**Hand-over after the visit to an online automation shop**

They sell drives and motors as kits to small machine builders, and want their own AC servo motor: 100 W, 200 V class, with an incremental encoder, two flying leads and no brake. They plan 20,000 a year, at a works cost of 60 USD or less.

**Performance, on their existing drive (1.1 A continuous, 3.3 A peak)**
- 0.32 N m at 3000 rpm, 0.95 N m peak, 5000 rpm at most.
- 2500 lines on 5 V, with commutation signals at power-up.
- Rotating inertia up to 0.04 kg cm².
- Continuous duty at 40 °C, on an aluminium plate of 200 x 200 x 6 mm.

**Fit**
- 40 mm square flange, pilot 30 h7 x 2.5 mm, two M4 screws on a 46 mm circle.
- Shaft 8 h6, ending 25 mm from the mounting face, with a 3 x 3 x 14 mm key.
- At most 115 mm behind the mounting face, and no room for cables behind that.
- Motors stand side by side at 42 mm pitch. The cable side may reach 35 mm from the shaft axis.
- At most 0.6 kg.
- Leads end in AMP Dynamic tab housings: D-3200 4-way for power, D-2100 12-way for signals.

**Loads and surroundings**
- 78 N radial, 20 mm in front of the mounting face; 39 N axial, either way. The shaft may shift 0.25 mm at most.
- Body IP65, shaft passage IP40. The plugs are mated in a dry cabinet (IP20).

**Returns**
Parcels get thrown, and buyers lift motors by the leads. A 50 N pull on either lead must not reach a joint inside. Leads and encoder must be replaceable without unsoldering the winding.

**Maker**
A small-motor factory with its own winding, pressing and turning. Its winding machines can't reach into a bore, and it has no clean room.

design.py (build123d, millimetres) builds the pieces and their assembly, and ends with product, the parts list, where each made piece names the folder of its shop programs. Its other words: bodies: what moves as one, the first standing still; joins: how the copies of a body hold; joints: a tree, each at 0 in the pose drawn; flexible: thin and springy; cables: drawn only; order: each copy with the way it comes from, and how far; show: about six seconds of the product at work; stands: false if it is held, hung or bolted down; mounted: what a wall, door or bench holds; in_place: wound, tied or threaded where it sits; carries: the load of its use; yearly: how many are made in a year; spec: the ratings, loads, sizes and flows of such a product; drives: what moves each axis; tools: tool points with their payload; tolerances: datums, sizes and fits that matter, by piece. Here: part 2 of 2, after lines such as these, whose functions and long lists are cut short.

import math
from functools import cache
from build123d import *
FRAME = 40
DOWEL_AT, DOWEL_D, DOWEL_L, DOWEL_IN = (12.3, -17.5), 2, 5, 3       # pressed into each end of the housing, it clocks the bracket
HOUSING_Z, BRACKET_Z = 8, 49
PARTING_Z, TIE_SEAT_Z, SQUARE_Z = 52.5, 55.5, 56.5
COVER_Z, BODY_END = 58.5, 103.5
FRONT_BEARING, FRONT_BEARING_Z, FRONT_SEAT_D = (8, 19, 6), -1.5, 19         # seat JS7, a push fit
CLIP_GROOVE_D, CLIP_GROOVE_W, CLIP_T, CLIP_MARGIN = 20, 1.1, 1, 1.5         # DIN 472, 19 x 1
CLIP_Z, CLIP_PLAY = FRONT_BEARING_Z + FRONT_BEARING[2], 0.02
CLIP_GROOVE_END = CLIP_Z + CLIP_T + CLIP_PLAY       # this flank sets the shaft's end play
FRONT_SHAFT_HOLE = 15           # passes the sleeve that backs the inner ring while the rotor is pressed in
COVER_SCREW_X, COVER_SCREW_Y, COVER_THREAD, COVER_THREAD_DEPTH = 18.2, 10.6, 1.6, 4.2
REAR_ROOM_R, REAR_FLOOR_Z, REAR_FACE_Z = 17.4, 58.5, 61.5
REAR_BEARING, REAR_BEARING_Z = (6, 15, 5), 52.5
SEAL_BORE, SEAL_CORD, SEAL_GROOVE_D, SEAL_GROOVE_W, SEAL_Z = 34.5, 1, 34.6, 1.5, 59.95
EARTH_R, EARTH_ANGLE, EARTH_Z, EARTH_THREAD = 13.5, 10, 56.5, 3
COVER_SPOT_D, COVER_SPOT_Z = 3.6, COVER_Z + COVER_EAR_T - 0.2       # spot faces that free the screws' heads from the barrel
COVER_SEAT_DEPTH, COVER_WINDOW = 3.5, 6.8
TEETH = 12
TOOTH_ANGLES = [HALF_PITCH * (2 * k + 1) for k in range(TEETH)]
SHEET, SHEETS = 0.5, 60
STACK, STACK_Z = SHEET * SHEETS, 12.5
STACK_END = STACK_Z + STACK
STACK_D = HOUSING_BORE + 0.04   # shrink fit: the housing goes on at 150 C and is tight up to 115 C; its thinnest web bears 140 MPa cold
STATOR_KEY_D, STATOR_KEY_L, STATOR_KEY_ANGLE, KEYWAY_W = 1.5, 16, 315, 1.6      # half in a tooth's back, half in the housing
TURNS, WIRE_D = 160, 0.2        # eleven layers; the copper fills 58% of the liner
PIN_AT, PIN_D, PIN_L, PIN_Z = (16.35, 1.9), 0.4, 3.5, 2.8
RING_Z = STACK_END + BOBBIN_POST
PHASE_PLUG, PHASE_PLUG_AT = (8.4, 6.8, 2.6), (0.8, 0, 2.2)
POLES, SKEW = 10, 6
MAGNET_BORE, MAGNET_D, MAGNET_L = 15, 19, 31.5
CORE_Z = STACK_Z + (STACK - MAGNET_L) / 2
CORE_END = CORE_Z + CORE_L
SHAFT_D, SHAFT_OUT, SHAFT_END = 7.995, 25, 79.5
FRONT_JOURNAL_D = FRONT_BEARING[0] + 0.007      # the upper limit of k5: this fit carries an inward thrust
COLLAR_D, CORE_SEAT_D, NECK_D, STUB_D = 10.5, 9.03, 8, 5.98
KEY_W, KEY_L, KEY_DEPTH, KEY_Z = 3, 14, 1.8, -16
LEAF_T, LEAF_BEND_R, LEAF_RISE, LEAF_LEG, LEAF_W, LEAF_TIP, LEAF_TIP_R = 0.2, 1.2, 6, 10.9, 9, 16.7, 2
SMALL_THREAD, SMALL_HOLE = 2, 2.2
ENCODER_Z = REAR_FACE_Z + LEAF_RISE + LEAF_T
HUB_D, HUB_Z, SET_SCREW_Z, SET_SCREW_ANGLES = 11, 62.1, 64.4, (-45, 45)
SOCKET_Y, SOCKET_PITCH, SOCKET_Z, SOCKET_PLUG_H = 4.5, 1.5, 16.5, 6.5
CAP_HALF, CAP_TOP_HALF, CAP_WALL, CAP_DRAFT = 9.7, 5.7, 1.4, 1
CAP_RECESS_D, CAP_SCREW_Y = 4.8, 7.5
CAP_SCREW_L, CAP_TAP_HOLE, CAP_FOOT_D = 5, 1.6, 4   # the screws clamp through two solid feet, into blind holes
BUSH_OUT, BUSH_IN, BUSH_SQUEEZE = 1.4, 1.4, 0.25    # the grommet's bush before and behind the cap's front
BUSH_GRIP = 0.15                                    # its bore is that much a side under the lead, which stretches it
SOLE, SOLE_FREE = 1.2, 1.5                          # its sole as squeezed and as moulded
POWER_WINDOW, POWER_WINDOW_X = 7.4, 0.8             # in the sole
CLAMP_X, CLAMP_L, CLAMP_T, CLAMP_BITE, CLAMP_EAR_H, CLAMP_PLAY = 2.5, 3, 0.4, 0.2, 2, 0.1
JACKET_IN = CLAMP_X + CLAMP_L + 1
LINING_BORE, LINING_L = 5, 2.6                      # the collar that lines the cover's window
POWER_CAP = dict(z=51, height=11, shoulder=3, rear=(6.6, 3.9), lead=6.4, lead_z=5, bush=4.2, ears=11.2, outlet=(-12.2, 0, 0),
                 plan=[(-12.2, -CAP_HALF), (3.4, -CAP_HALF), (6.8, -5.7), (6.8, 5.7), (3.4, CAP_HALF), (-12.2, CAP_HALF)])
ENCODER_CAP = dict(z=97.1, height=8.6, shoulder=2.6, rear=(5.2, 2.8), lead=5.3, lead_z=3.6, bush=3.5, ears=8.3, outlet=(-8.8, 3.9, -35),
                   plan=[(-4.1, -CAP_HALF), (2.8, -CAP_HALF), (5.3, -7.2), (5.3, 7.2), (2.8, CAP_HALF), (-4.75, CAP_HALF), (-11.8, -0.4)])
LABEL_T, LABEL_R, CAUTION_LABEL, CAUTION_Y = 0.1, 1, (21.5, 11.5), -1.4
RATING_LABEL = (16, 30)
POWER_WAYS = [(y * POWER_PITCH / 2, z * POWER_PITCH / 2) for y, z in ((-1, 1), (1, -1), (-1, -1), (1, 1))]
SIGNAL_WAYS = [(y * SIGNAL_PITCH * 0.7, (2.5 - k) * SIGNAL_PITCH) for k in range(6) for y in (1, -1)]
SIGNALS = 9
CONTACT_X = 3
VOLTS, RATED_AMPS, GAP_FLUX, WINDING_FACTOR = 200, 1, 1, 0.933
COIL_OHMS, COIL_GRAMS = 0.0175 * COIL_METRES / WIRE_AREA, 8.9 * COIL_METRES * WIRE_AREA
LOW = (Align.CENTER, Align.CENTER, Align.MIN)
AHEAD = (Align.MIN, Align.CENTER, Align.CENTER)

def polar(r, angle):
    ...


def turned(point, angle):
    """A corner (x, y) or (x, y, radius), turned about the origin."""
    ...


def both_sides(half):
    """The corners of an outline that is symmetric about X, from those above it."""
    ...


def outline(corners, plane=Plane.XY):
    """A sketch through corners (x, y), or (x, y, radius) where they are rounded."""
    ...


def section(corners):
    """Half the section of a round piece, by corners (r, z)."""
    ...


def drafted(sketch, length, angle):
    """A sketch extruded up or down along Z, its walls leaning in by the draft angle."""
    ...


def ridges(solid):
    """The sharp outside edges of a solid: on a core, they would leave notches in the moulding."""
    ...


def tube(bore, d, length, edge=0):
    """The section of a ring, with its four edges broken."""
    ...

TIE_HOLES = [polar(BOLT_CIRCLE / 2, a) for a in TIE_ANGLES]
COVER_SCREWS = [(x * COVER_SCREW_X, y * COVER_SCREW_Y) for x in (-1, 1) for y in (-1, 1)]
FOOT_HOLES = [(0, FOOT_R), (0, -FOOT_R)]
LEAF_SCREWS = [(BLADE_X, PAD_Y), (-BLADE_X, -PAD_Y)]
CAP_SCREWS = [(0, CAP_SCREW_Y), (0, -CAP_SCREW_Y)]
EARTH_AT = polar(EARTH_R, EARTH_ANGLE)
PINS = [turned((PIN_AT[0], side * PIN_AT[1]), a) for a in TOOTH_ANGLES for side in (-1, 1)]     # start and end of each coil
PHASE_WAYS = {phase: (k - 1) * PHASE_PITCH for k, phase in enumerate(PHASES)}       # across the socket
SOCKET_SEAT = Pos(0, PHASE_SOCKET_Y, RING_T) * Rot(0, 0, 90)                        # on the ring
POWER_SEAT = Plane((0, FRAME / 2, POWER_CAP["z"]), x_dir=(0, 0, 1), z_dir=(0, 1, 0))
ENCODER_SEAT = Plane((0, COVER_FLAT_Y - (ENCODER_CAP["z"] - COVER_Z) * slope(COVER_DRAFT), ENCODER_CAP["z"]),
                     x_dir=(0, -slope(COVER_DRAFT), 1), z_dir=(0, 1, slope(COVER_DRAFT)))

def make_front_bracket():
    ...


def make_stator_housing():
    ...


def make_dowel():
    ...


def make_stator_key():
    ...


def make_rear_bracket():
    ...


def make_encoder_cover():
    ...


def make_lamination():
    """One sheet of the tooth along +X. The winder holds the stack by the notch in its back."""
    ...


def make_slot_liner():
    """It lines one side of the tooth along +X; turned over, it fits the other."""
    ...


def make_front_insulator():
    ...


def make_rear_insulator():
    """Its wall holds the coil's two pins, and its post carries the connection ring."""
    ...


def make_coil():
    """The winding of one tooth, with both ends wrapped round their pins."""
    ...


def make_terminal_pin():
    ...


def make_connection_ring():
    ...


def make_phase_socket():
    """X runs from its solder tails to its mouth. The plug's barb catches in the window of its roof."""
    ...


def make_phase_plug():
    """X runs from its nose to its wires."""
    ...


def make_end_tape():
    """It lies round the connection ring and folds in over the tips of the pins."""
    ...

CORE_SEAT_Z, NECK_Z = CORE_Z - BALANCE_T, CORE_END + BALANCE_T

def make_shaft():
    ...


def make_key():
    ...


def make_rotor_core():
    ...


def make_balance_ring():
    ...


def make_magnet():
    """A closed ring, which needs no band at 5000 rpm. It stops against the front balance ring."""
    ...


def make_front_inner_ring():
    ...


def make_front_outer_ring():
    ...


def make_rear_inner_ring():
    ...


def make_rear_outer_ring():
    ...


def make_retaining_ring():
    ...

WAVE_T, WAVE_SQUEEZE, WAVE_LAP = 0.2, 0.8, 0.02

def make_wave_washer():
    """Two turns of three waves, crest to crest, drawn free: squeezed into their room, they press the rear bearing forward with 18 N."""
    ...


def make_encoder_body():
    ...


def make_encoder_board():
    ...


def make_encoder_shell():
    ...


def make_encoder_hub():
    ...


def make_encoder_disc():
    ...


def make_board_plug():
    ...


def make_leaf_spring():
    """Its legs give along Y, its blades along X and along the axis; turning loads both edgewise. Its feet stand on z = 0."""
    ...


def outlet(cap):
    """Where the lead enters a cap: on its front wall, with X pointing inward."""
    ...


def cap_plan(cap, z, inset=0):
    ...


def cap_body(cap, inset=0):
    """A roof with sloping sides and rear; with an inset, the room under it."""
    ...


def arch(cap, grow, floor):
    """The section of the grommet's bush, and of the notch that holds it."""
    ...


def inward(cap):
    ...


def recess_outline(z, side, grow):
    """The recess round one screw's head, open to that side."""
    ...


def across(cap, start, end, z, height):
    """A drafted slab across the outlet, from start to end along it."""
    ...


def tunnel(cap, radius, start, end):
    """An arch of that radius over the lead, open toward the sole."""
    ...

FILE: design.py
def anchorage(cap):
    """Two ribs across the cap's room, with a roof over the clamp's ears between them."""
    start, end, floor, jacket = CLAMP_X - CLAMP_PLAY, CLAMP_X + CLAMP_L + CLAMP_PLAY, SOLE_FREE + 0.1, cap["lead"] / 2
    with BuildPart() as part:
        add(across(cap, BUSH_IN - 0.5, JACKET_IN + 0.1, cap["height"], floor - cap["height"]))
        add(across(cap, start, end, SOLE, cap["lead_z"] + CLAMP_EAR_H / 2 + CLAMP_PLAY - SOLE), mode=Mode.SUBTRACT)
        add(tunnel(cap, jacket - CLAMP_BITE + CLAMP_T + CLAMP_PLAY, start, end), mode=Mode.SUBTRACT)
    return part.part


def cap_room(cap):
    """What the core forms under a cap: its room, less the two screw towers and the anchorage, and the notches for bush and lead."""
    with BuildPart() as part:
        add(cap_body(cap, CAP_WALL))
        fillet(ridges(part.part).filter_by_position(Axis.Z, SOLE + 0.05, cap["height"]), 0.5)
        for side in (-1, 1):
            add(drafted(recess_outline(cap["height"], side, 1.3), -cap["height"], CAP_DRAFT), mode=Mode.SUBTRACT)
        add(anchorage(cap), mode=Mode.SUBTRACT)
        add(tunnel(cap, cap["bush"], -BUSH_OUT, BUSH_IN + CLAMP_PLAY))
        add(tunnel(cap, cap["lead"] / 2 + 0.05, 0, JACKET_IN + 1))
    return part.part


def outlet_cap(cap):
    with BuildPart() as part:
        add(cap_body(cap))
        add(cap_room(cap), mode=Mode.SUBTRACT)
        for side in (-1, 1):
            recess = drafted(recess_outline(cap["height"], side, 0.1), cap["shoulder"] - cap["height"], CAP_DRAFT)
            add(recess.fillet(0.35, recess.faces().sort_by(Axis.Z)[0].edges()), mode=Mode.SUBTRACT)
        with Locations(*CAP_SCREWS):
            Cylinder(CAP_FOOT_D / 2, SOLE, align=LOW)
            Hole(SMALL_HOLE / 2)
    return part.part


def lead_bore(cap, start, end, grow=0):
    """The room of the lead, from start to end along the outlet."""
    with BuildPart() as part:
        with BuildSketch(Plane(outlet(cap) * Plane.YZ.offset(start).location)):
            with Locations((0, cap["lead_z"])):
                Circle(cap["lead"] / 2 + grow)
        extrude(amount=end - start)
    return part.part


def grommet(cap):
    """A sole that seals the cap on the motor, and a bush that the cap squeezes round the lead."""
    with BuildPart() as part:
        extrude(cap_plan(cap, 0), SOLE_FREE, dir=(0, 0, 1))
        for side in (-1, 1):
            extrude(recess_outline(0, side, (CAP_FOOT_D + 0.2 - CAP_RECESS_D) / 2), SOLE_FREE, mode=Mode.SUBTRACT)
        add(lead_bore(cap, BUSH_IN, JACKET_IN + 1.5, CLAMP_T - CLAMP_BITE + 0.05), mode=Mode.SUBTRACT)
        extrude(arch(cap, BUSH_SQUEEZE, 0), BUSH_OUT + BUSH_IN, dir=inward(cap))
        add(lead_bore(cap, -BUSH_OUT, BUSH_IN, -BUSH_GRIP), mode=Mode.SUBTRACT)
    return part.part


def make_power_cap():
    return outlet_cap(POWER_CAP)


def make_encoder_cap():
    return outlet_cap(ENCODER_CAP)


def make_power_grommet():
    with BuildPart() as part:
        add(grommet(POWER_CAP))
        with BuildSketch():
            with Locations((POWER_WINDOW_X, 0)):
                RectangleRounded(POWER_WINDOW, POWER_WINDOW, 1.5)
        extrude(amount=SOLE_FREE, mode=Mode.SUBTRACT)
    return part.part


def make_encoder_grommet():
    collar = COVER_WINDOW / 2 + 0.15
    with BuildPart() as part:
        add(grommet(ENCODER_CAP))
        revolve(section([(0, 0), (collar, 0), (collar, 0.5 - LINING_L), (collar - 0.5, -LINING_L), (0, -LINING_L)]))
        with Locations((0, 0, SOLE_FREE)):
            CounterSinkHole(LINING_BORE / 2, LINING_BORE / 2 + 0.5)
    return part.part


def ear_clamp(cap):
    """As crimped: its band bites into the jacket, and its two ears are pinched shut."""
    bore, ear = cap["lead"] / 2 - CLAMP_BITE, (cap["ears"] + cap["lead"]) / 4
    with BuildPart() as part:
        with BuildSketch(Plane.YZ):
            Circle(bore + CLAMP_T)
            RectangleRounded(cap["ears"], CLAMP_EAR_H, 0.6)
            Circle(bore, mode=Mode.SUBTRACT)
            with Locations((ear, 0), (-ear, 0)):
                RectangleRounded((cap["ears"] - cap["lead"]) / 2 - 2 * CLAMP_T, CLAMP_EAR_H - 2 * CLAMP_T, 0.2, mode=Mode.SUBTRACT)
        extrude(amount=CLAMP_L)
    return part.part


def make_power_clamp():
    return ear_clamp(POWER_CAP)


def make_encoder_clamp():
    return ear_clamp(ENCODER_CAP)


def label(size):
    with BuildPart() as part:
        with BuildSketch():
            RectangleRounded(*size, LABEL_R)
        extrude(amount=LABEL_T)
    return part.part


def make_caution_label():
    return label(CAUTION_LABEL)


def make_rating_label():
    return label(RATING_LABEL)


# ---------------------------------------------------------------- leads

def make_power_plug():
    """AMP Dynamic D-3200 tab housing, 2 x 2 ways, with a panel flange."""
    thick, neck, flange, length = 12.2, 14.4, 23, 31.7
    with BuildPart() as part:
        extrude(outline(both_sides([(0, 6.2), (neck, 6.2), (neck + 1.5, 9.1), (flange, 9.1), (flange, 9.7), (length, 9.7)]), Plane.XZ), thick / 2, both=True)
        with BuildSketch(Plane.YZ.offset(flange)):
            RectangleRounded(15.2, 23, 0.8)
        extrude(amount=4.2)
        with Locations((0.6, 0, 0)):
            Box(1.2, thick + 2, 9, align=AHEAD)
        with Locations((neck + 3, 0, 0)):
            Box(length, thick - 2.4, 16.4, align=AHEAD, mode=Mode.SUBTRACT)
        with Locations((neck, 0, 7.5), (neck, 0, -7.5)):
            Box(4, 7.5, 1.4, align=AHEAD, mode=Mode.SUBTRACT)     # for the mate's latches
        with Locations(*[(0, y, z) for y, z in POWER_WAYS]):
            Box(14, 4.2, 4.2, align=AHEAD, mode=Mode.SUBTRACT)
            Box(length, 0.7, 2.6, align=AHEAD, mode=Mode.SUBTRACT)
    return part.part


def make_encoder_plug():
    """AMP Dynamic D-2100 tab housing, 2 x 6 ways, with a latch window."""
    wide, thin, thick, neck, length = 16.4, 4.1, 6, 12, 26.8
    with BuildPart() as part:
        extrude(outline(both_sides([(0, thin), (neck, thin), (neck + 1.5, thick), (length, thick)])), wide / 2, both=True)
        extrude(outline([(18, -thick), (length, -thick), (length, -thick - 0.9), (22, -thick - 0.9)]), 5.5, both=True)
        with Locations((neck + 2.5, 0, 0)):
            Box(length, 2 * thick - 2, wide - 2, align=AHEAD, mode=Mode.SUBTRACT)
        with Locations((22.4, -thick, 0)):
            Box(2.6, 3, 9.4, align=AHEAD, mode=Mode.SUBTRACT)
        with Locations((neck, -thin - 0.7, 0)):
            Box(4, 0.9, 11, align=AHEAD, mode=Mode.SUBTRACT)
        with Locations((3.4, -thin, 0)):
            Box(6, 0.5, 11, align=AHEAD, mode=Mode.SUBTRACT)
        with Locations(*[(0, y, z) for y, z in SIGNAL_WAYS]):
            Box(11, 2.4, 1.9, align=AHEAD, mode=Mode.SUBTRACT)
            Box(length, 1.1, 0.6, align=AHEAD, mode=Mode.SUBTRACT)
    return part.part


def contact(barrel, body, tab):
    """A crimped tab contact: round barrel, box and blade, each (length, ...)."""
    with BuildPart() as part:
        Cylinder(barrel[1] / 2, barrel[0], rotation=(0, 90, 0), align=LOW)
        with Locations((barrel[0], 0, 0)):
            Box(*body, align=AHEAD)
        with Locations((barrel[0] + body[0], 0, 0)):
            Box(*tab, align=AHEAD)
    return part.part


def make_power_contact():
    return contact((6, 2.4), (5, 4.18, 4.18), (13, 0.64, 2.5))


def make_signal_contact():
    return contact((4, 1.3), (4, 2.38, 1.88), (10, 1, 0.5))


def shrink_sleeve(jacket, bundle, over, length):
    """It closes the end of a jacket on the cores; it runs along +Z."""
    a, b, wall = jacket / 2, bundle / 2, 0.45
    with BuildPart() as part:
        revolve(section([(a, 0), (a + wall, 0), (a + wall, over, 2), (b + wall, over + 2, 2), (b + wall, length), (b, length), (b, over + 1.8), (a, over - 0.2)]))
    return part.part


POWER_SLEEVE_L, ENCODER_SLEEVE_L = 22, 16


def make_power_sleeve():
    return shrink_sleeve(POWER_CAP["lead"] + 0.2, 5, 13, POWER_SLEEVE_L)


def make_encoder_sleeve():
    return shrink_sleeve(ENCODER_CAP["lead"], 3.8, 9, ENCODER_SLEEVE_L)


LUG_T, LUG_L = 0.7, 8.5


def make_earth_lug():
    with BuildPart() as part:
        with BuildSketch():
            Circle(2.8)
            Rectangle(5, 2.6, align=(Align.MIN, Align.CENTER))
            Circle(1.6, mode=Mode.SUBTRACT)
        extrude(amount=LUG_T)
        with BuildSketch(Plane.YZ.offset(4.3)):
            with Locations((0, 1.4)):
                Circle(1.4)
        extrude(amount=LUG_L - 4.3)
    return part.part


# ---------------------------------------------------------------- screws and seal

def pan_screw(d, length):
    """ISO 7045, with its cross recess."""
    head, high = {1.6: (3.2, 1.3), 2: (4, 1.6), 3: (5.6, 2.4)}[d]
    with BuildPart() as part:
        revolve(section([(0, -length), (0.38 * d, -length), (d / 2, 0.12 * d - length), (d / 2, 0), (head / 2, 0), (head / 2, high, 0.55 * high), (0, high)]))
        for plane in (Plane.XZ, Plane.YZ):
            extrude(outline([(-0.3 * head, high), (-0.1 * head, 0.35 * high), (0.1 * head, 0.35 * high), (0.3 * head, high)], plane), 0.07 * head, both=True, mode=Mode.SUBTRACT)
    return part.part


def make_cover_screw():
    return pan_screw(COVER_THREAD, 6)


def make_cap_screw():
    return pan_screw(SMALL_THREAD, CAP_SCREW_L)


def make_leaf_screw():
    return pan_screw(SMALL_THREAD, 3)


def make_earth_screw():
    return pan_screw(EARTH_THREAD, 5)


def make_tie_screw():
    with BuildPart() as part:
        revolve(section([(0, -55), (1.15, -55), (1.5, -54.65), (1.5, 0), (2.75, 0), (2.75, 2.7), (2.5, 3), (0, 3)]))
        with BuildSketch(Plane.XY.offset(3)):
            RegularPolygon(1.25, 6, major_radius=False)
        extrude(amount=-1.65, mode=Mode.SUBTRACT)
        with BuildSketch(Plane.XY.offset(0.8)):
            with PolarLocations(2.78, 30):
                Rectangle(0.2, 0.2, rotation=45)
        extrude(amount=2.2, mode=Mode.SUBTRACT)     # straight knurl
    return part.part


WASHER_T = 0.5


def make_tie_washer():
    with BuildPart() as part:
        revolve(tube(3.2, 6, WASHER_T))
    return part.part


LOCK_WASHER_T = 0.4


def make_lock_washer():
    """DIN 6797 A, drawn flat as it is when tight."""
    with BuildPart() as part:
        with BuildSketch():
            Circle(3)
            Circle(1.6, mode=Mode.SUBTRACT)
            with PolarLocations(3, 6):
                Rectangle(1.4, 1, mode=Mode.SUBTRACT)
        extrude(amount=LOCK_WASHER_T)
    return part.part


def make_set_screw():
    with BuildPart() as part:
        revolve(section([(0, -3), (1.15, -3), (1.5, -2.65), (1.5, 0), (0, 0)]))
        with BuildSketch():
            RegularPolygon(0.75, 6, major_radius=False)
        extrude(amount=-1.2, mode=Mode.SUBTRACT)
    return part.part


def make_cover_seal():
    with BuildPart() as part:
        Torus((SEAL_BORE + SEAL_CORD) / 2, SEAL_CORD / 2)
    return part.part


# ---------------------------------------------------------------- the product

AXIS_HEIGHT = FRAME / 2 + 6.5
MOTOR = Location((0, 0, AXIS_HEIGHT), (0, 90, 0))


def at(z, xy=(0, 0), turn=0, flip=False):
    """A place on the motor."""
    return MOTOR * Pos(*xy, z) * Rot(0, 0, turn) * Rot(180 * flip, 0, 0)


def aimed(start, toward):
    along = Vector(toward) - Vector(start)
    return Plane(start, x_dir=Vector(0, 0, 1).cross(along).cross(along), z_dir=along).location


POWER_OUTLET, ENCODER_OUTLET = MOTOR * POWER_SEAT.location, MOTOR * ENCODER_SEAT.location
POWER_MOUTH = POWER_OUTLET * outlet(POWER_CAP) * Pos(0, 0, POWER_CAP["lead_z"])
ENCODER_MOUTH = ENCODER_OUTLET * outlet(ENCODER_CAP) * Pos(0, 0, ENCODER_CAP["lead_z"])
POWER_PLUG = Location((127.4, 54.1, 13.6), (-40, -27.5, 29.5))
ENCODER_PLUG = Location((83.8, 44.4, 15), (-11, -28.5, 89))
POWER_SLEEVE = aimed((89.5, 40, 4), (110, 46, 7))
ENCODER_SLEEVE = aimed((65.5, 25, 6.8), (78.5, 33.5, 10.6))
EARTH_LUG = at(EARTH_Z, EARTH_AT, EARTH_ANGLE - 118, flip=True)
PHASE_SEAT = at(RING_Z) * SOCKET_SEAT
PHASE_MATE = PHASE_SEAT * Pos(PHASE_PLUG_AT)
BOARD_PLUG = at(ENCODER_Z + SOCKET_Z, (0, SOCKET_Y))

if __name__ == "__main__":
    lamination, liner, coil, pin = make_lamination(), make_slot_liner(), make_coil(), make_terminal_pin()
    front_insulator, rear_insulator = make_front_insulator(), make_rear_insulator()
    balance_ring, set_screw, dowel_pin = make_balance_ring(), make_set_screw(), make_dowel()
    tie_screw, tie_washer, cover_screw, cap_screw, leaf_screw = make_tie_screw(), make_tie_washer(), make_cover_screw(), make_cap_screw(), make_leaf_screw()
    power_contact, signal_contact = make_power_contact(), make_signal_contact()
    assembly = Compound(children=[
        MOTOR * make_front_bracket(),  # Front bracket-1
        MOTOR * make_stator_housing(),  # Stator housing-1
        MOTOR * make_rear_bracket(),  # Rear bracket-1
        MOTOR * make_encoder_cover(),  # Encoder cover-1
        *[at(z, DOWEL_AT) * dowel_pin for z in (HOUSING_Z + DOWEL_IN - DOWEL_L, BRACKET_Z - DOWEL_IN)],  # Dowel
        *[at(STACK_Z + k * SHEET, turn=a) * lamination for a in TOOTH_ANGLES for k in range(SHEETS)],  # Lamination
        at(STACK_Z, polar(STACK_D / 2, STATOR_KEY_ANGLE)) * make_stator_key(),  # Stator key-1
        *[at(STACK_Z + STACK / 2, turn=a, flip=flip) * liner for a in TOOTH_ANGLES for flip in (False, True)],  # Slot liner
        *[at(STACK_Z, turn=a, flip=True) * front_insulator for a in TOOTH_ANGLES],  # Front insulator
        *[at(STACK_END, turn=a) * rear_insulator for a in TOOTH_ANGLES],  # Rear insulator
        *[at(STACK_Z + STACK / 2, turn=a) * coil for a in TOOTH_ANGLES],  # Coil
        *[at(STACK_END + PIN_Z, xy) * pin for xy in PINS],  # Terminal pin
        at(RING_Z) * make_connection_ring(),  # Connection ring-1
        PHASE_SEAT * make_phase_socket(),  # Phase socket-1
        PHASE_MATE * make_phase_plug(),  # Phase plug-1
        at(STACK_END + 0.1) * make_end_tape(),  # End tape-1
        MOTOR * make_shaft(),  # Shaft-1
        at(KEY_Z, (SHAFT_D / 2 - KEY_DEPTH, 0)) * make_key(),  # Key-1
        at(CORE_Z) * make_rotor_core(),  # Rotor core-1
        *[at(z) * balance_ring for z in (CORE_SEAT_Z, CORE_END)],  # Balance ring
        at(CORE_Z) * make_magnet(),  # Magnet-1
        at(FRONT_BEARING_Z) * make_front_inner_ring(),  # Front inner ring-1
        at(FRONT_BEARING_Z) * make_front_outer_ring(),  # Front outer ring-1
        at(REAR_BEARING_Z) * make_rear_inner_ring(),  # Rear inner ring-1
        at(REAR_BEARING_Z) * make_rear_outer_ring(),  # Rear outer ring-1
        at(CLIP_Z) * make_retaining_ring(),  # Retaining ring-1
        at(REAR_BEARING_Z + REAR_BEARING[2] - WAVE_SQUEEZE / 2) * make_wave_washer(),  # Wave washer-1
        *[at(TIE_SEAT_Z, xy) * tie_washer for xy in TIE_HOLES],  # Tie washer
        *[at(TIE_SEAT_Z + WASHER_T, xy) * tie_screw for xy in TIE_HOLES],  # Tie screw
        EARTH_LUG * make_earth_lug(),  # Earth lug-1
        at(EARTH_Z - LUG_T, EARTH_AT, flip=True) * make_lock_washer(),  # Lock washer-1
        at(EARTH_Z - LUG_T - LOCK_WASHER_T, EARTH_AT, flip=True) * make_earth_screw(),  # Earth screw-1
        at(REAR_FACE_Z) * make_leaf_spring(),  # Leaf spring-1
        *[at(ENCODER_Z - LEAF_T, xy, flip=True) * leaf_screw for xy in LEAF_SCREWS],  # Leaf screw
        *[at(REAR_FACE_Z + LEAF_T, xy) * leaf_screw for xy in FOOT_HOLES],  # Leaf screw
        at(ENCODER_Z) * make_encoder_body(),  # Encoder body-1
        at(ENCODER_Z) * make_encoder_board(),  # Encoder board-1
        at(ENCODER_Z) * make_encoder_shell(),  # Encoder shell-1
        at(ENCODER_Z) * make_encoder_hub(),  # Encoder hub-1
        at(ENCODER_Z) * make_encoder_disc(),  # Encoder disc-1
        *[at(SET_SCREW_Z, polar(STUB_D / 2 + 3, a), a) * Rot(0, 90, 0) * set_screw for a in SET_SCREW_ANGLES],  # Set screw
        BOARD_PLUG * make_board_plug(),  # Board plug-1
        at(SEAL_Z) * make_cover_seal(),  # Cover seal-1
        *[at(COVER_SPOT_Z, xy) * cover_screw for xy in COVER_SCREWS],  # Cover screw
        POWER_OUTLET * make_power_grommet(),  # Power grommet-1
        POWER_MOUTH * Pos(CLAMP_X, 0, 0) * make_power_clamp(),  # Power clamp-1
        POWER_OUTLET * make_power_cap(),  # Power cap-1
        ENCODER_OUTLET * make_encoder_grommet(),  # Encoder grommet-1
        ENCODER_MOUTH * Pos(CLAMP_X, 0, 0) * make_encoder_clamp(),  # Encoder clamp-1
        ENCODER_OUTLET * make_encoder_cap(),  # Encoder cap-1
        *[POWER_OUTLET * Pos(*xy, POWER_CAP["shoulder"]) * cap_screw for xy in CAP_SCREWS],  # Cap screw
        *[ENCODER_OUTLET * Pos(*xy, ENCODER_CAP["shoulder"]) * cap_screw for xy in CAP_SCREWS],  # Cap screw
        at(BODY_END, (0, CAUTION_Y)) * make_caution_label(),  # Caution label-1
        at((HOUSING_Z + BRACKET_Z) / 2, (0, -FRAME / 2)) * Rot(90, 0, 0) * make_rating_label(),  # Rating label-1
        POWER_SLEEVE * make_power_sleeve(),  # Power sleeve-1
        ENCODER_SLEEVE * make_encoder_sleeve(),  # Encoder sleeve-1
        POWER_PLUG * make_power_plug(),  # Power plug-1
        *[POWER_PLUG * Pos(CONTACT_X, y, z) * power_contact for y, z in POWER_WAYS],  # Power contact
        ENCODER_PLUG * make_encoder_plug(),  # Encoder plug-1
        *[ENCODER_PLUG * Pos(CONTACT_X, y, z) * signal_contact for y, z in SIGNAL_WAYS[:SIGNALS]],  # Signal contact
    ])


def copies(name, last=1, first=1):
    return [f"{name}-{k}" for k in range(first, last + 1)]


def way(place, point, direction):
    """A point of a cable and its heading there, both given on that place."""
    spot = (place * Pos(point)).position
    return ["frame", list(spot), list(((place * Pos(Vector(point) + Vector(direction))).position - spot).normalized())]


def lead(mouth, points, sleeve, into):
    """A jacket, from behind its clamp through the grommet and the points into its shrink sleeve."""
    first, last = way(mouth, (-BUSH_OUT, 0, 0), (-1, 0, 0)), way(sleeve, (0, 0, 0), (0, 0, 1))
    spots = [Vector(p) for p in (first[1], *points, last[1])]
    between = [["frame", list(b), list(((b - a).normalized() + (c - b).normalized()).normalized())] for a, b, c in zip(spots, spots[1:], spots[2:])]
    return [way(mouth, (JACKET_IN, 0, 0), (-1, 0, 0)), first, *between, last, way(sleeve, (0, 0, into), (0, 0, 1))]


POWER_LEAD = lead(POWER_MOUTH, [(18, 30.5, 28), (1, 42.5, 32.5), (-22, 49.5, 32.5), (-42, 41, 25), (-43.5, 25.5, 13), (-24, 14.5, 4),
                                (0, 13.5, 3.2), (35, 19.5, 3.2), (66, 31, 3.2)], POWER_SLEEVE, 13)
ENCODER_LEAD = lead(ENCODER_MOUTH, [(65, 27.5, 14), (43.5, 38.5, 13.5), (22.5, 47, 16), (2, 49, 18.5), (-16, 43.5, 20), (-27, 27.5, 18.5),
                                    (-24, 10, 10.5), (-6, 0, 3.6), (22, 3, 2.7), (48, 14, 3)], ENCODER_SLEEVE, 9)
POWER_CORE_D, SIGNAL_CORE_D = 1.8, 1
POWER_CORES = {"U": "red", "V": "white", "W": "black", "earth": "#9acd32"}
SIGNAL_CORES = {"5 V": "red", "shield": "grey", "0 V": "black", "A or U": "brown", "/A or /U": "white", "B or V": "yellow", "/B or /V": "orange",
                "Z or W": "blue", "/Z or /W": "green"}
# The earth core runs the long way round the bearing's hub: its slack lets the phase plug be drawn, and it is the last core to part
EARTH_LOOP = [way(at(EARTH_Z - 2.2, polar(EARTH_R, a), a), (0, 0, 0), (0, 1, 0)) for a in range(120, 301, 45)]


def power_core(k, name):
    """One core: its end inside the motor, and its end in the plug."""
    bunch, start = polar(1.3, (200, 110, 20, 290)[k]), way(POWER_MOUTH, (JACKET_IN, *polar(1.3, (0, 270, 180, 90)[k])), (1, 0, 0))
    if name in PHASE_WAYS:
        inside = [start, *[way(PHASE_MATE, (PHASE_PLUG[0] - depth, PHASE_WAYS[name], 0), (-1, 0, 0)) for depth in (0, 2)]]
    else:
        inside = [start, way(POWER_OUTLET, (2.8, 0, -0.5), (0, 0, -1)), *EARTH_LOOP, way(EARTH_LUG, (LUG_L, 0, 1.4), (-1, 0, 0))]
    return inside, [way(POWER_SLEEVE, (*bunch, 13), (0, 0, 1)), way(POWER_SLEEVE, (*bunch, POWER_SLEEVE_L), (0, 0, 1)),
                    way(POWER_PLUG, (0, *POWER_WAYS[k]), (1, 0, 0)), way(POWER_PLUG, (CONTACT_X, *POWER_WAYS[k]), (1, 0, 0))]


# A loop behind the encoder lets the cover slide 45 back, to reach the plug: each place with its heading in degrees
SERVICE_LOOP = [((5.5, 8), -35), ((11.5, -1), -90), ((5.5, -9.5), 180), ((0, -3.5), 90)]


def signal_core(k):
    window = ENCODER_OUTLET * Rot(0, 0, ENCODER_CAP["outlet"][2])
    across, up, pole = (k // 3 - 1) * SIGNAL_CORE_D, (k % 3 - 1) * SIGNAL_CORE_D, (SIGNALS // 2 - k) * SOCKET_PITCH
    inside = [way(ENCODER_MOUTH, (JACKET_IN, across, up), (1, 0, 0)), way(window, (up, across, -1), (0, 0, -1)), way(window, (up, across, -3), (0, 0, -1)),
              *[way(at(ENCODER_CAP["z"], xy, heading), (0, across, up), (1, 0, 0)) for xy, heading in SERVICE_LOOP],
              way(BOARD_PLUG, (pole, 0, SOCKET_PLUG_H), (0, 0, -1)), way(BOARD_PLUG, (pole, 0, SOCKET_PLUG_H - 1), (0, 0, -1))]
    return inside, [way(ENCODER_SLEEVE, (across, up, 9), (0, 0, 1)), way(ENCODER_SLEEVE, (across, up, ENCODER_SLEEVE_L), (0, 0, 1)),
                    way(ENCODER_PLUG, (0, *SIGNAL_WAYS[k]), (1, 0, 0)), way(ENCODER_PLUG, (CONTACT_X, *SIGNAL_WAYS[k]), (1, 0, 0))]


def made(folder, material, finish):
    return {"folder": folder, "material": material, "finish": finish}


def screw(name):
    return {"bought": name, "finish": "zinc steel"}

def tapped(d, pitch, start, end):
    return {"male": False, "d": d, "pitch": pitch, "from": list(start), "to": list(end)}


def put(names, direction, travel):
    return {"put": names, "from": list(direction), "travel": travel}


def outward(angle):
    """Away from the axis, at that angle on the motor."""
    return (0, *reversed(turned((-1, 0), -angle)))


def tooth_copies(name, count, k):
    return copies(name, count * (k + 1), count * k + 1)


def tooth_steps(k):
    """One tooth is stacked, insulated and wound in the open, before it meets its neighbours."""
    sheets = tooth_copies("Lamination", SHEETS, k)
    return [{"put": sheets[:1]}, *[put([name], REAR, 3) for name in sheets[1:]], put(tooth_copies("Slot liner", 2, k), REAR, 36),
            put([f"Front insulator-{k + 1}"], FRONT, 6), put([f"Rear insulator-{k + 1}"], REAR, 6), put(tooth_copies("Terminal pin", 2, k), REAR, 6),
            {"put": [f"Coil-{k + 1}"], "in_place": "wound"}]


FRONT, REAR, SIDE, BELOW = (-1, 0, 0), (1, 0, 0), (0, 1, 0), (0, 0, -1)
ABOVE_FLAT = tuple(ENCODER_OUTLET.z_axis.direction)
ENCODER = f"hollow-shaft servo encoder, 33 mm, bore 6, 2500 lines A B Z with multiplexed U V W commutation for {POLES} poles, line driver, 5 V 0.1 A, rated to 120 C"
PHASE_CONNECTOR = "2 mm pitch, 3 ways, keyed and latched, 250 V 5 A, rated to 125 C"
POWER_CONNECTOR = "AMP Dynamic D-3200 connector, 4 ways with tab contacts, 600 V 15 A"
SIGNAL_CONNECTOR = "AMP Dynamic D-2100 connector, 12 ways with tab contacts, 250 V 5 A"
ENCODER_PARTS = ["Encoder body-1", "Encoder board-1", "Encoder shell-1", "Encoder hub-1", "Encoder disc-1"]
STACKS = [tooth_copies("Lamination", SHEETS, k) for k in range(TEETH)]

product = {
    "name": "AC servo motor, 100 W, 200 V, 3000 rpm, 40 mm flange",
    "yearly": 20000,
    "pieces": {
        "Front bracket": made("front_bracket", "aluminium A380", "aluminium"),
        "Stator housing": made("stator_housing", "aluminium 6063-T6", "black paint"),
        "Rear bracket": made("rear_bracket", "aluminium A380", "aluminium"),
        "Encoder cover": made("encoder_cover", "aluminium A380", "aluminium"),
        "Dowel": {"bought": f"ISO2338 {DOWEL_D}x{DOWEL_L}"},
        # The strip's insulating varnish also bonds the stack; its thickness isn't drawn
        "Lamination": made("lamination", "electrical steel M400-50A", "steel"),
        "Stator key": {"bought": f"ISO2338 {STATOR_KEY_D}x{STATOR_KEY_L}"},
        "Slot liner": made("slot_liner", "PET", "white plastic"),
        "Front insulator": made("front_insulator", "PBT-GF30 V0", "#e8e2cf plastic"),
        "Rear insulator": made("rear_insulator", "PBT-GF30 V0", "#e8e2cf plastic"),
        # Only the wire is bought: the maker winds it on the tooth. Its turns are drawn as one solid
        "Coil": {"bought": f"enamelled copper winding wire {WIRE_D} mm, class F, {TURNS} turns, {COIL_OHMS:.1f} ohm", "material": "copper", "finish": "copper",
                 "grams": round(COIL_GRAMS, 1)},
        "Terminal pin": {"bought": f"knurled terminal pin {PIN_D} x {PIN_L}, tinned", "material": "brass C260", "finish": "tin"},
        "Connection ring": made("connection_ring", "FR4", "green plastic"),
        "Phase socket": {"bought": f"surface-mount wire-to-board socket, side entry, {PHASE_CONNECTOR}", "material": "PA6-GF30 V0", "finish": "white plastic"},
        "Phase plug": {"bought": f"wire-to-board plug with crimp contacts for 0.5 mm2, {PHASE_CONNECTOR}", "material": "PA6 V0", "finish": "white plastic"},
        "End tape": {"bought": "polyester insulating tape, class F", "material": "PET", "finish": "yellow plastic", "flexible": True},
        "Shaft": made("shaft", "steel C45", "steel"),
        "Key": {"bought": "parallel key DIN 6885 A 3x3x14", "material": "steel C45", "finish": "steel"},
        "Rotor core": made("rotor_core", "free-cutting steel 11SMnPb30", "steel"),
        "Balance ring": made("balance_ring", "brass C360", "brass"),
        "Magnet": {"bought": f"radial NdFeB ring magnet N42SH, {MAGNET_D} x {MAGNET_BORE} x {MAGNET_L}, coated, for {POLES} poles skewed {SKEW} degrees",
                   "material": "neodymium", "finish": "nickel", "grams": 25.2},
        # The fixed bearing is bought in class P5, whose width holds the end play, and with clearance MC4 for its tight journal
        "Front inner ring": {"bought": "BEARING 698"},
        "Front outer ring": {"bought": "BEARING 698"},
        "Rear inner ring": {"bought": "BEARING 696"},
        "Rear outer ring": {"bought": "BEARING 696"},
        "Retaining ring": {"bought": "internal circlip DIN 472 19x1", "material": "spring steel", "finish": "blackened steel", "flexible": True},
        "Wave washer": {"bought": "bearing preload wave washer 14.5 x 11.6 x 0.2, two turns crest to crest, 1.8 free, 22.5 N/mm", "material": "spring steel", "finish": "blackened steel", "flexible": True},
        "Tie washer": {"bought": "small washer ISO 7092 M3", "material": "mild steel S235", "finish": "zinc steel"},
        "Tie screw": screw("ISO4762 M3x55"),
        "Earth lug": {"bought": "crimp ring terminal M3, 0.5 mm2, for the earth wire", "material": "copper", "finish": "tin"},
        "Lock washer": {"bought": "toothed lock washer DIN 6797 A M3", "material": "spring steel", "finish": "zinc steel"},
        "Earth screw": screw("ISO7045 M3x5"),
        "Leaf spring": made("leaf_spring", "stainless spring steel 301", "stainless steel"),
        "Leaf screw": screw("ISO7045 M2x3"),
        "Encoder body": {"bought": ENCODER, "material": "aluminium 6061-T6", "finish": "aluminium", "grams": 24,
                         "threads": [tapped(SMALL_THREAD, 0.4, (*xy, 0), (*xy, 5)) for xy in LEAF_SCREWS]},
        "Encoder board": {"bought": ENCODER, "material": "FR4", "finish": "green plastic", "grams": 4},
        "Encoder shell": {"bought": ENCODER, "material": "PBT-GF30", "finish": "black plastic", "grams": 4},
        "Encoder hub": {"bought": ENCODER, "material": "brass C360", "finish": "brass", "grams": 7,
                        "threads": [tapped(3, 0.5, (*polar(HUB_D / 2, a), SET_SCREW_Z - ENCODER_Z), (*polar(2.6, a), SET_SCREW_Z - ENCODER_Z)) for a in SET_SCREW_ANGLES]},
        "Encoder disc": {"bought": ENCODER, "material": "glass", "finish": "clear", "grams": 0.6},
        "Set screw": {"bought": "ISO4026 M3x3"},
        "Board plug": {"bought": "wire-to-board plug, 1.5 mm pitch, 9 ways, keyed, 50 V 1 A, rated to 125 C", "material": "PA6", "finish": "white plastic"},
        "Cover seal": {"bought": "ORING 34.5x1", "material": "rubber NBR"},
        "Cover screw": screw("ISO7045 M1.6x6"),
        "Power grommet": made("power_grommet", "rubber NBR", "black rubber"),
        "Power clamp": {"bought": "two-ear crimp clamp for a 6.4 cable, band 3 x 0.4", "material": "mild steel S235", "finish": "zinc steel"},
        "Power cap": made("power_cap", "PBT-GF30 V0", "black plastic"),
        "Encoder grommet": made("encoder_grommet", "rubber NBR", "black rubber"),
        "Encoder clamp": {"bought": "two-ear crimp clamp for a 5.3 cable, band 3 x 0.4", "material": "mild steel S235", "finish": "zinc steel"},
        "Encoder cap": made("encoder_cap", "PBT-GF30 V0", "black plastic"),
        "Cap screw": screw(f"ISO7045 M2x{CAP_SCREW_L}"),
        "Caution label": made("caution_label", "PET", "#d9d6c8 plastic"),
        "Rating label": made("rating_label", "PET", "#c8c8c8 plastic"),
        "Power sleeve": {"bought": "heat-shrink sleeve 9.5 / 4.8", "material": "rubber EPDM", "finish": "black rubber"},
        "Encoder sleeve": {"bought": "heat-shrink sleeve 6.4 / 3.2", "material": "rubber EPDM", "finish": "black rubber"},
        "Power plug": {"bought": POWER_CONNECTOR, "material": "PBT-GF30 V0", "finish": "#303236 plastic"},
        "Power contact": {"bought": POWER_CONNECTOR, "material": "brass C260", "finish": "gold", "grams": 0.5},
        "Encoder plug": {"bought": SIGNAL_CONNECTOR, "material": "PBT-GF30 V0", "finish": "#303236 plastic"},
        "Signal contact": {"bought": SIGNAL_CONNECTOR, "material": "brass C260", "finish": "gold", "grams": 0.15},
    },
    "bodies": {
        "frame": ["Front bracket-1"],
        "rotor": ["Shaft-1", "Key-1", "Rotor core-1", *copies("Balance ring", 2), "Magnet-1", "Front inner ring-1", "Rear inner ring-1",
                  "Encoder hub-1", "Encoder disc-1", *copies("Set screw", 2)],
    },
    "joins": [
        # Screws go in with thread locker, and both ends of the housing get liquid sealant: neither is listed
        # Each stack is bonded by its baked varnish. The varnish dip of the winding isn't listed
        *[[a, b, "glue"] for stack in STACKS for a, b in zip(stack, stack[1:])],
        # The housing is shrunk on over retaining compound, and clamps the twelve teeth into a ring; its metal touches and earths them
        *[[name, "Stator housing-1", "glue"] for stack in STACKS for name in stack],
        ["Stator key-1", STACKS[TOOTH_ANGLES.index(STATOR_KEY_ANGLE)][SHEETS // 4], "glue"],
        *[[name, "Stator housing-1", "press"] for name in copies("Dowel", 2)],
        # A peg locates each insulator, and the wire wound over it holds it down
        *[[f"{end} insulator-{k + 1}", f"Coil-{k + 1}", "tie"] for end in ("Front", "Rear") for k in range(TEETH)],
        *[[f"Terminal pin-{k + 1}", f"Rear insulator-{k // 2 + 1}", "press"] for k in range(2 * TEETH)],
        *[[f"Terminal pin-{k + 1}", f"Coil-{k // 2 + 1}", "solder"] for k in range(2 * TEETH)],
        *[[f"Terminal pin-{k + 1}", "Connection ring-1", "solder"] for k in range(2 * TEETH)],
        ["Phase socket-1", "Connection ring-1", "solder"],
        ["Phase plug-1", "Phase socket-1", "snap"],
        ["End tape-1", "Connection ring-1", "glue"],
        *[[name, "Shaft-1", "press"] for name in ("Rotor core-1", *copies("Balance ring", 2), "Front inner ring-1", "Rear inner ring-1", "Key-1")],
        # The ring is centred in a fixture and bonded with a heat-curing silicone adhesive, which is baked at 150 C before magnetising
        ["Magnet-1", "Rotor core-1", "glue"],
        ["Retaining ring-1", "Front bracket-1", "snap"],
        ["Board plug-1", "Encoder board-1", "press"],
        ["Caution label-1", "Encoder cover-1", "glue"],
        ["Rating label-1", "Stator housing-1", "glue"],
    ],
    "joints": [{"name": "shaft", "type": "hinge", "on": "frame", "moves": "rotor", "at": [0, 0, AXIS_HEIGHT], "axis": [1, 0, 0]}],
    "drives": [{"joint": "shaft", "by": ["Coil-1", "Magnet-1"], "rated": 0.32, "peak": 0.95, "speed": 5000 * 6, "brake": False}],
    "tools": [{"on": "Shaft-1", "at": [-SHAFT_OUT, 0, AXIS_HEIGHT], "payload_kg": 8}],
    # Rails, both from the separate 400 W drive, which also holds the fuses, the overload protection and the stop circuit:
    #   three phases of 200 V, 1.1 A continuous and 3.3 A peak: power plug, cores U V W of 0.5 mm2, phase plug and socket, connection ring, twelve coils in star;
    #   earth core to the rear bracket
    #   5 V, 0.1 A: encoder plug, one pair, board plug, encoder. Three more pairs, inside the shield, go to the drive's encoder input:
    #   at power-up they carry the pole signals U, V and W, from which the drive commutates at once, and then A, B and Z
    # There is no brake, fan or thermal switch. Each core is drawn at its two ends only, and the shield as a drain wire
    "cables": [
        {"d": POWER_CAP["lead"], "finish": "black rubber", "through": POWER_LEAD},
        {"d": ENCODER_CAP["lead"], "finish": "black plastic", "through": ENCODER_LEAD},
        *[{"d": POWER_CORE_D, "finish": f"{colour} plastic", "through": end} for k, (name, colour) in enumerate(POWER_CORES.items()) for end in power_core(k, name)],
        *[{"d": SIGNAL_CORE_D, "finish": f"{colour} plastic", "through": end} for k, colour in enumerate(SIGNAL_CORES.values()) for end in signal_core(k)],
    ],
    # Each lead is really threaded through its grommet, clamped and crimped first. The power lead then hangs on the rear bracket by its earth core,
    # and its phase plug goes in through the notch once the motor is shut
    "order": [
        *[{"group": f"tooth {k + 1}", "steps": tooth_steps(k)} for k in range(TEETH)],
        {"group": "ring", "steps": [{"put": ["Connection ring-1"]}, put(["Phase socket-1"], REAR, 6)]},
        {"group": "winding", "steps": [
            {"put": ["@tooth 1"]},
            *[put([f"@tooth {k + 1}"], REAR, 44) for k in range(1, TEETH)],
            put(["@ring"], REAR, 6),
            {"put": ["End tape-1"], "in_place": "wound"},
            put(["Stator key-1"], outward(STATOR_KEY_ANGLE), 5)]},
        {"group": "stator", "steps": [{"put": ["Stator housing-1"]}, put(["Dowel-1"], FRONT, 6), put(["Dowel-2"], REAR, 6), put(["@winding"], REAR, 49)]},
        {"group": "rotor", "steps": [
            {"put": ["Shaft-1"]},
            put(["Balance ring-1"], REAR, 76), put(["Rotor core-1"], REAR, 74), put(["Magnet-1"], REAR, 74), put(["Balance ring-2"], REAR, 40),
            put(["Rear inner ring-1", "Rear outer ring-1"], REAR, 30)]},
        {"group": "encoder", "steps": [{"put": ENCODER_PARTS}, put(["Leaf spring-1"], FRONT, 10), put(copies("Leaf screw", 2), FRONT, 12)]},
        {"group": "rear", "steps": [
            {"put": ["Rear bracket-1"]}, put(["Earth lug-1"], FRONT, 12), put(["Lock washer-1"], FRONT, 12), put(["Earth screw-1"], FRONT, 16),
            put(["Wave washer-1"], FRONT, 12)]},
        {"put": ["Front bracket-1"]},
        put(["Front inner ring-1", "Front outer ring-1"], REAR, 12),
        put(["Retaining ring-1"], REAR, 6),
        put(["@rotor"], REAR, 40),      # against a sleeve under the inner ring, so that no force passes through the balls
        put(["@stator"], REAR, 79),
        put(["@rear"], REAR, 35),
        put(copies("Tie washer", 2), REAR, 8),
        put(copies("Tie screw", 2), REAR, 63),
        put(["Cover seal-1"], REAR, 22),
        put(["@encoder"], REAR, 20),
        *[put([f"Set screw-{k + 1}"], outward(a), 18) for k, a in enumerate(SET_SCREW_ANGLES)],
        put(copies("Leaf screw", 4, 3), REAR, 34),
        put(["Board plug-1"], REAR, 8),
        put(["Encoder cover-1"], REAR, 40),
        put(copies("Cover screw", 4), REAR, 50),
        put(["Phase plug-1"], SIDE, 12),
        put(["Power grommet-1"], SIDE, 10),
        put(["Power clamp-1"], SIDE, 10),
        put(["Power cap-1"], SIDE, 14),
        put(["Encoder grommet-1"], ABOVE_FLAT, 10),
        put(["Encoder clamp-1"], ABOVE_FLAT, 10),
        put(["Encoder cap-1"], ABOVE_FLAT, 14),
        put(copies("Cap screw", 2), SIDE, 16),
        put(copies("Cap screw", 4, 3), ABOVE_FLAT, 16),
        put(["Power sleeve-1", "Encoder sleeve-1"], SIDE, 20),
        put(["Power plug-1", *copies("Power contact", 4)], (0, 0, 1), 40),
        put(["Encoder plug-1", *copies("Signal contact", SIGNALS)], (0, 0, 1), 40),
        put(["Caution label-1"], REAR, 5),
        put(["Rating label-1"], (0, -1, 0), 5),
        put(["Key-1"], BELOW, 5),
    ],
    "show": [{"move": {"shaft": 90}, "seconds": 0.7}, {"move": {"shaft": 180}, "seconds": 0.7}, {"move": {"shaft": 270}, "seconds": 0.7},
             {"move": {"shaft": 1440}, "seconds": 2, "steady": True}, {"move": {"shaft": 0}, "seconds": 2}],
    "stands": False,
    "mounted": ["Front bracket-1"],
    "carries": [{"on": ["Shaft-1"], "newtons": 78}],
    # The circlip's flank is held to the bearing's lip, in the same chucking. The shaft's bands make its front journal 8 k5 and its end 8 h6.
    "tolerances": {"Front bracket": {"datums": [[(FRONT_SHAFT_HOLE + FRONT_SEAT_D) / 4, 0, FRONT_BEARING_Z], [0, 0, 0], [*DOWEL_AT, HOUSING_Z - 1]],
                                     "features": [{"at": [(FRONT_SEAT_D + CLIP_GROOVE_D) / 4, 0, CLIP_GROOVE_END], "place": CLIP_PLAY}]},
                   "Shaft": {"features": [{"at": [FRONT_JOURNAL_D / 2, 0, FRONT_BEARING_Z + FRONT_BEARING[2] / 2], "size": "h5"},
                                          {"at": [-SHAFT_D / 2, 0, KEY_Z], "size": [-0.004, 0.005]}]}},
    "spec": {
        "grams": 530, "volts": VOLTS, "watts": 100,     # the mass includes the leads, the power is that at the shaft
        "ip": 65,       # of the body; the shaft passage is IP40 and the plugs are IP20
        "mates": [["Front bracket-1", "PCD 46"]],
        "loads": [{"on": "Shaft-1", "newtons": 78, "way": [0, 0, -1], "at": [-20, 0, AXIS_HEIGHT]}, {"on": "Shaft-1", "newtons": 39, "way": [1, 0, 0], "at": [-SHAFT_OUT, 0, AXIS_HEIGHT]},
                  {"joint": "shaft", "newton_metres": 0.95}],
    },
}
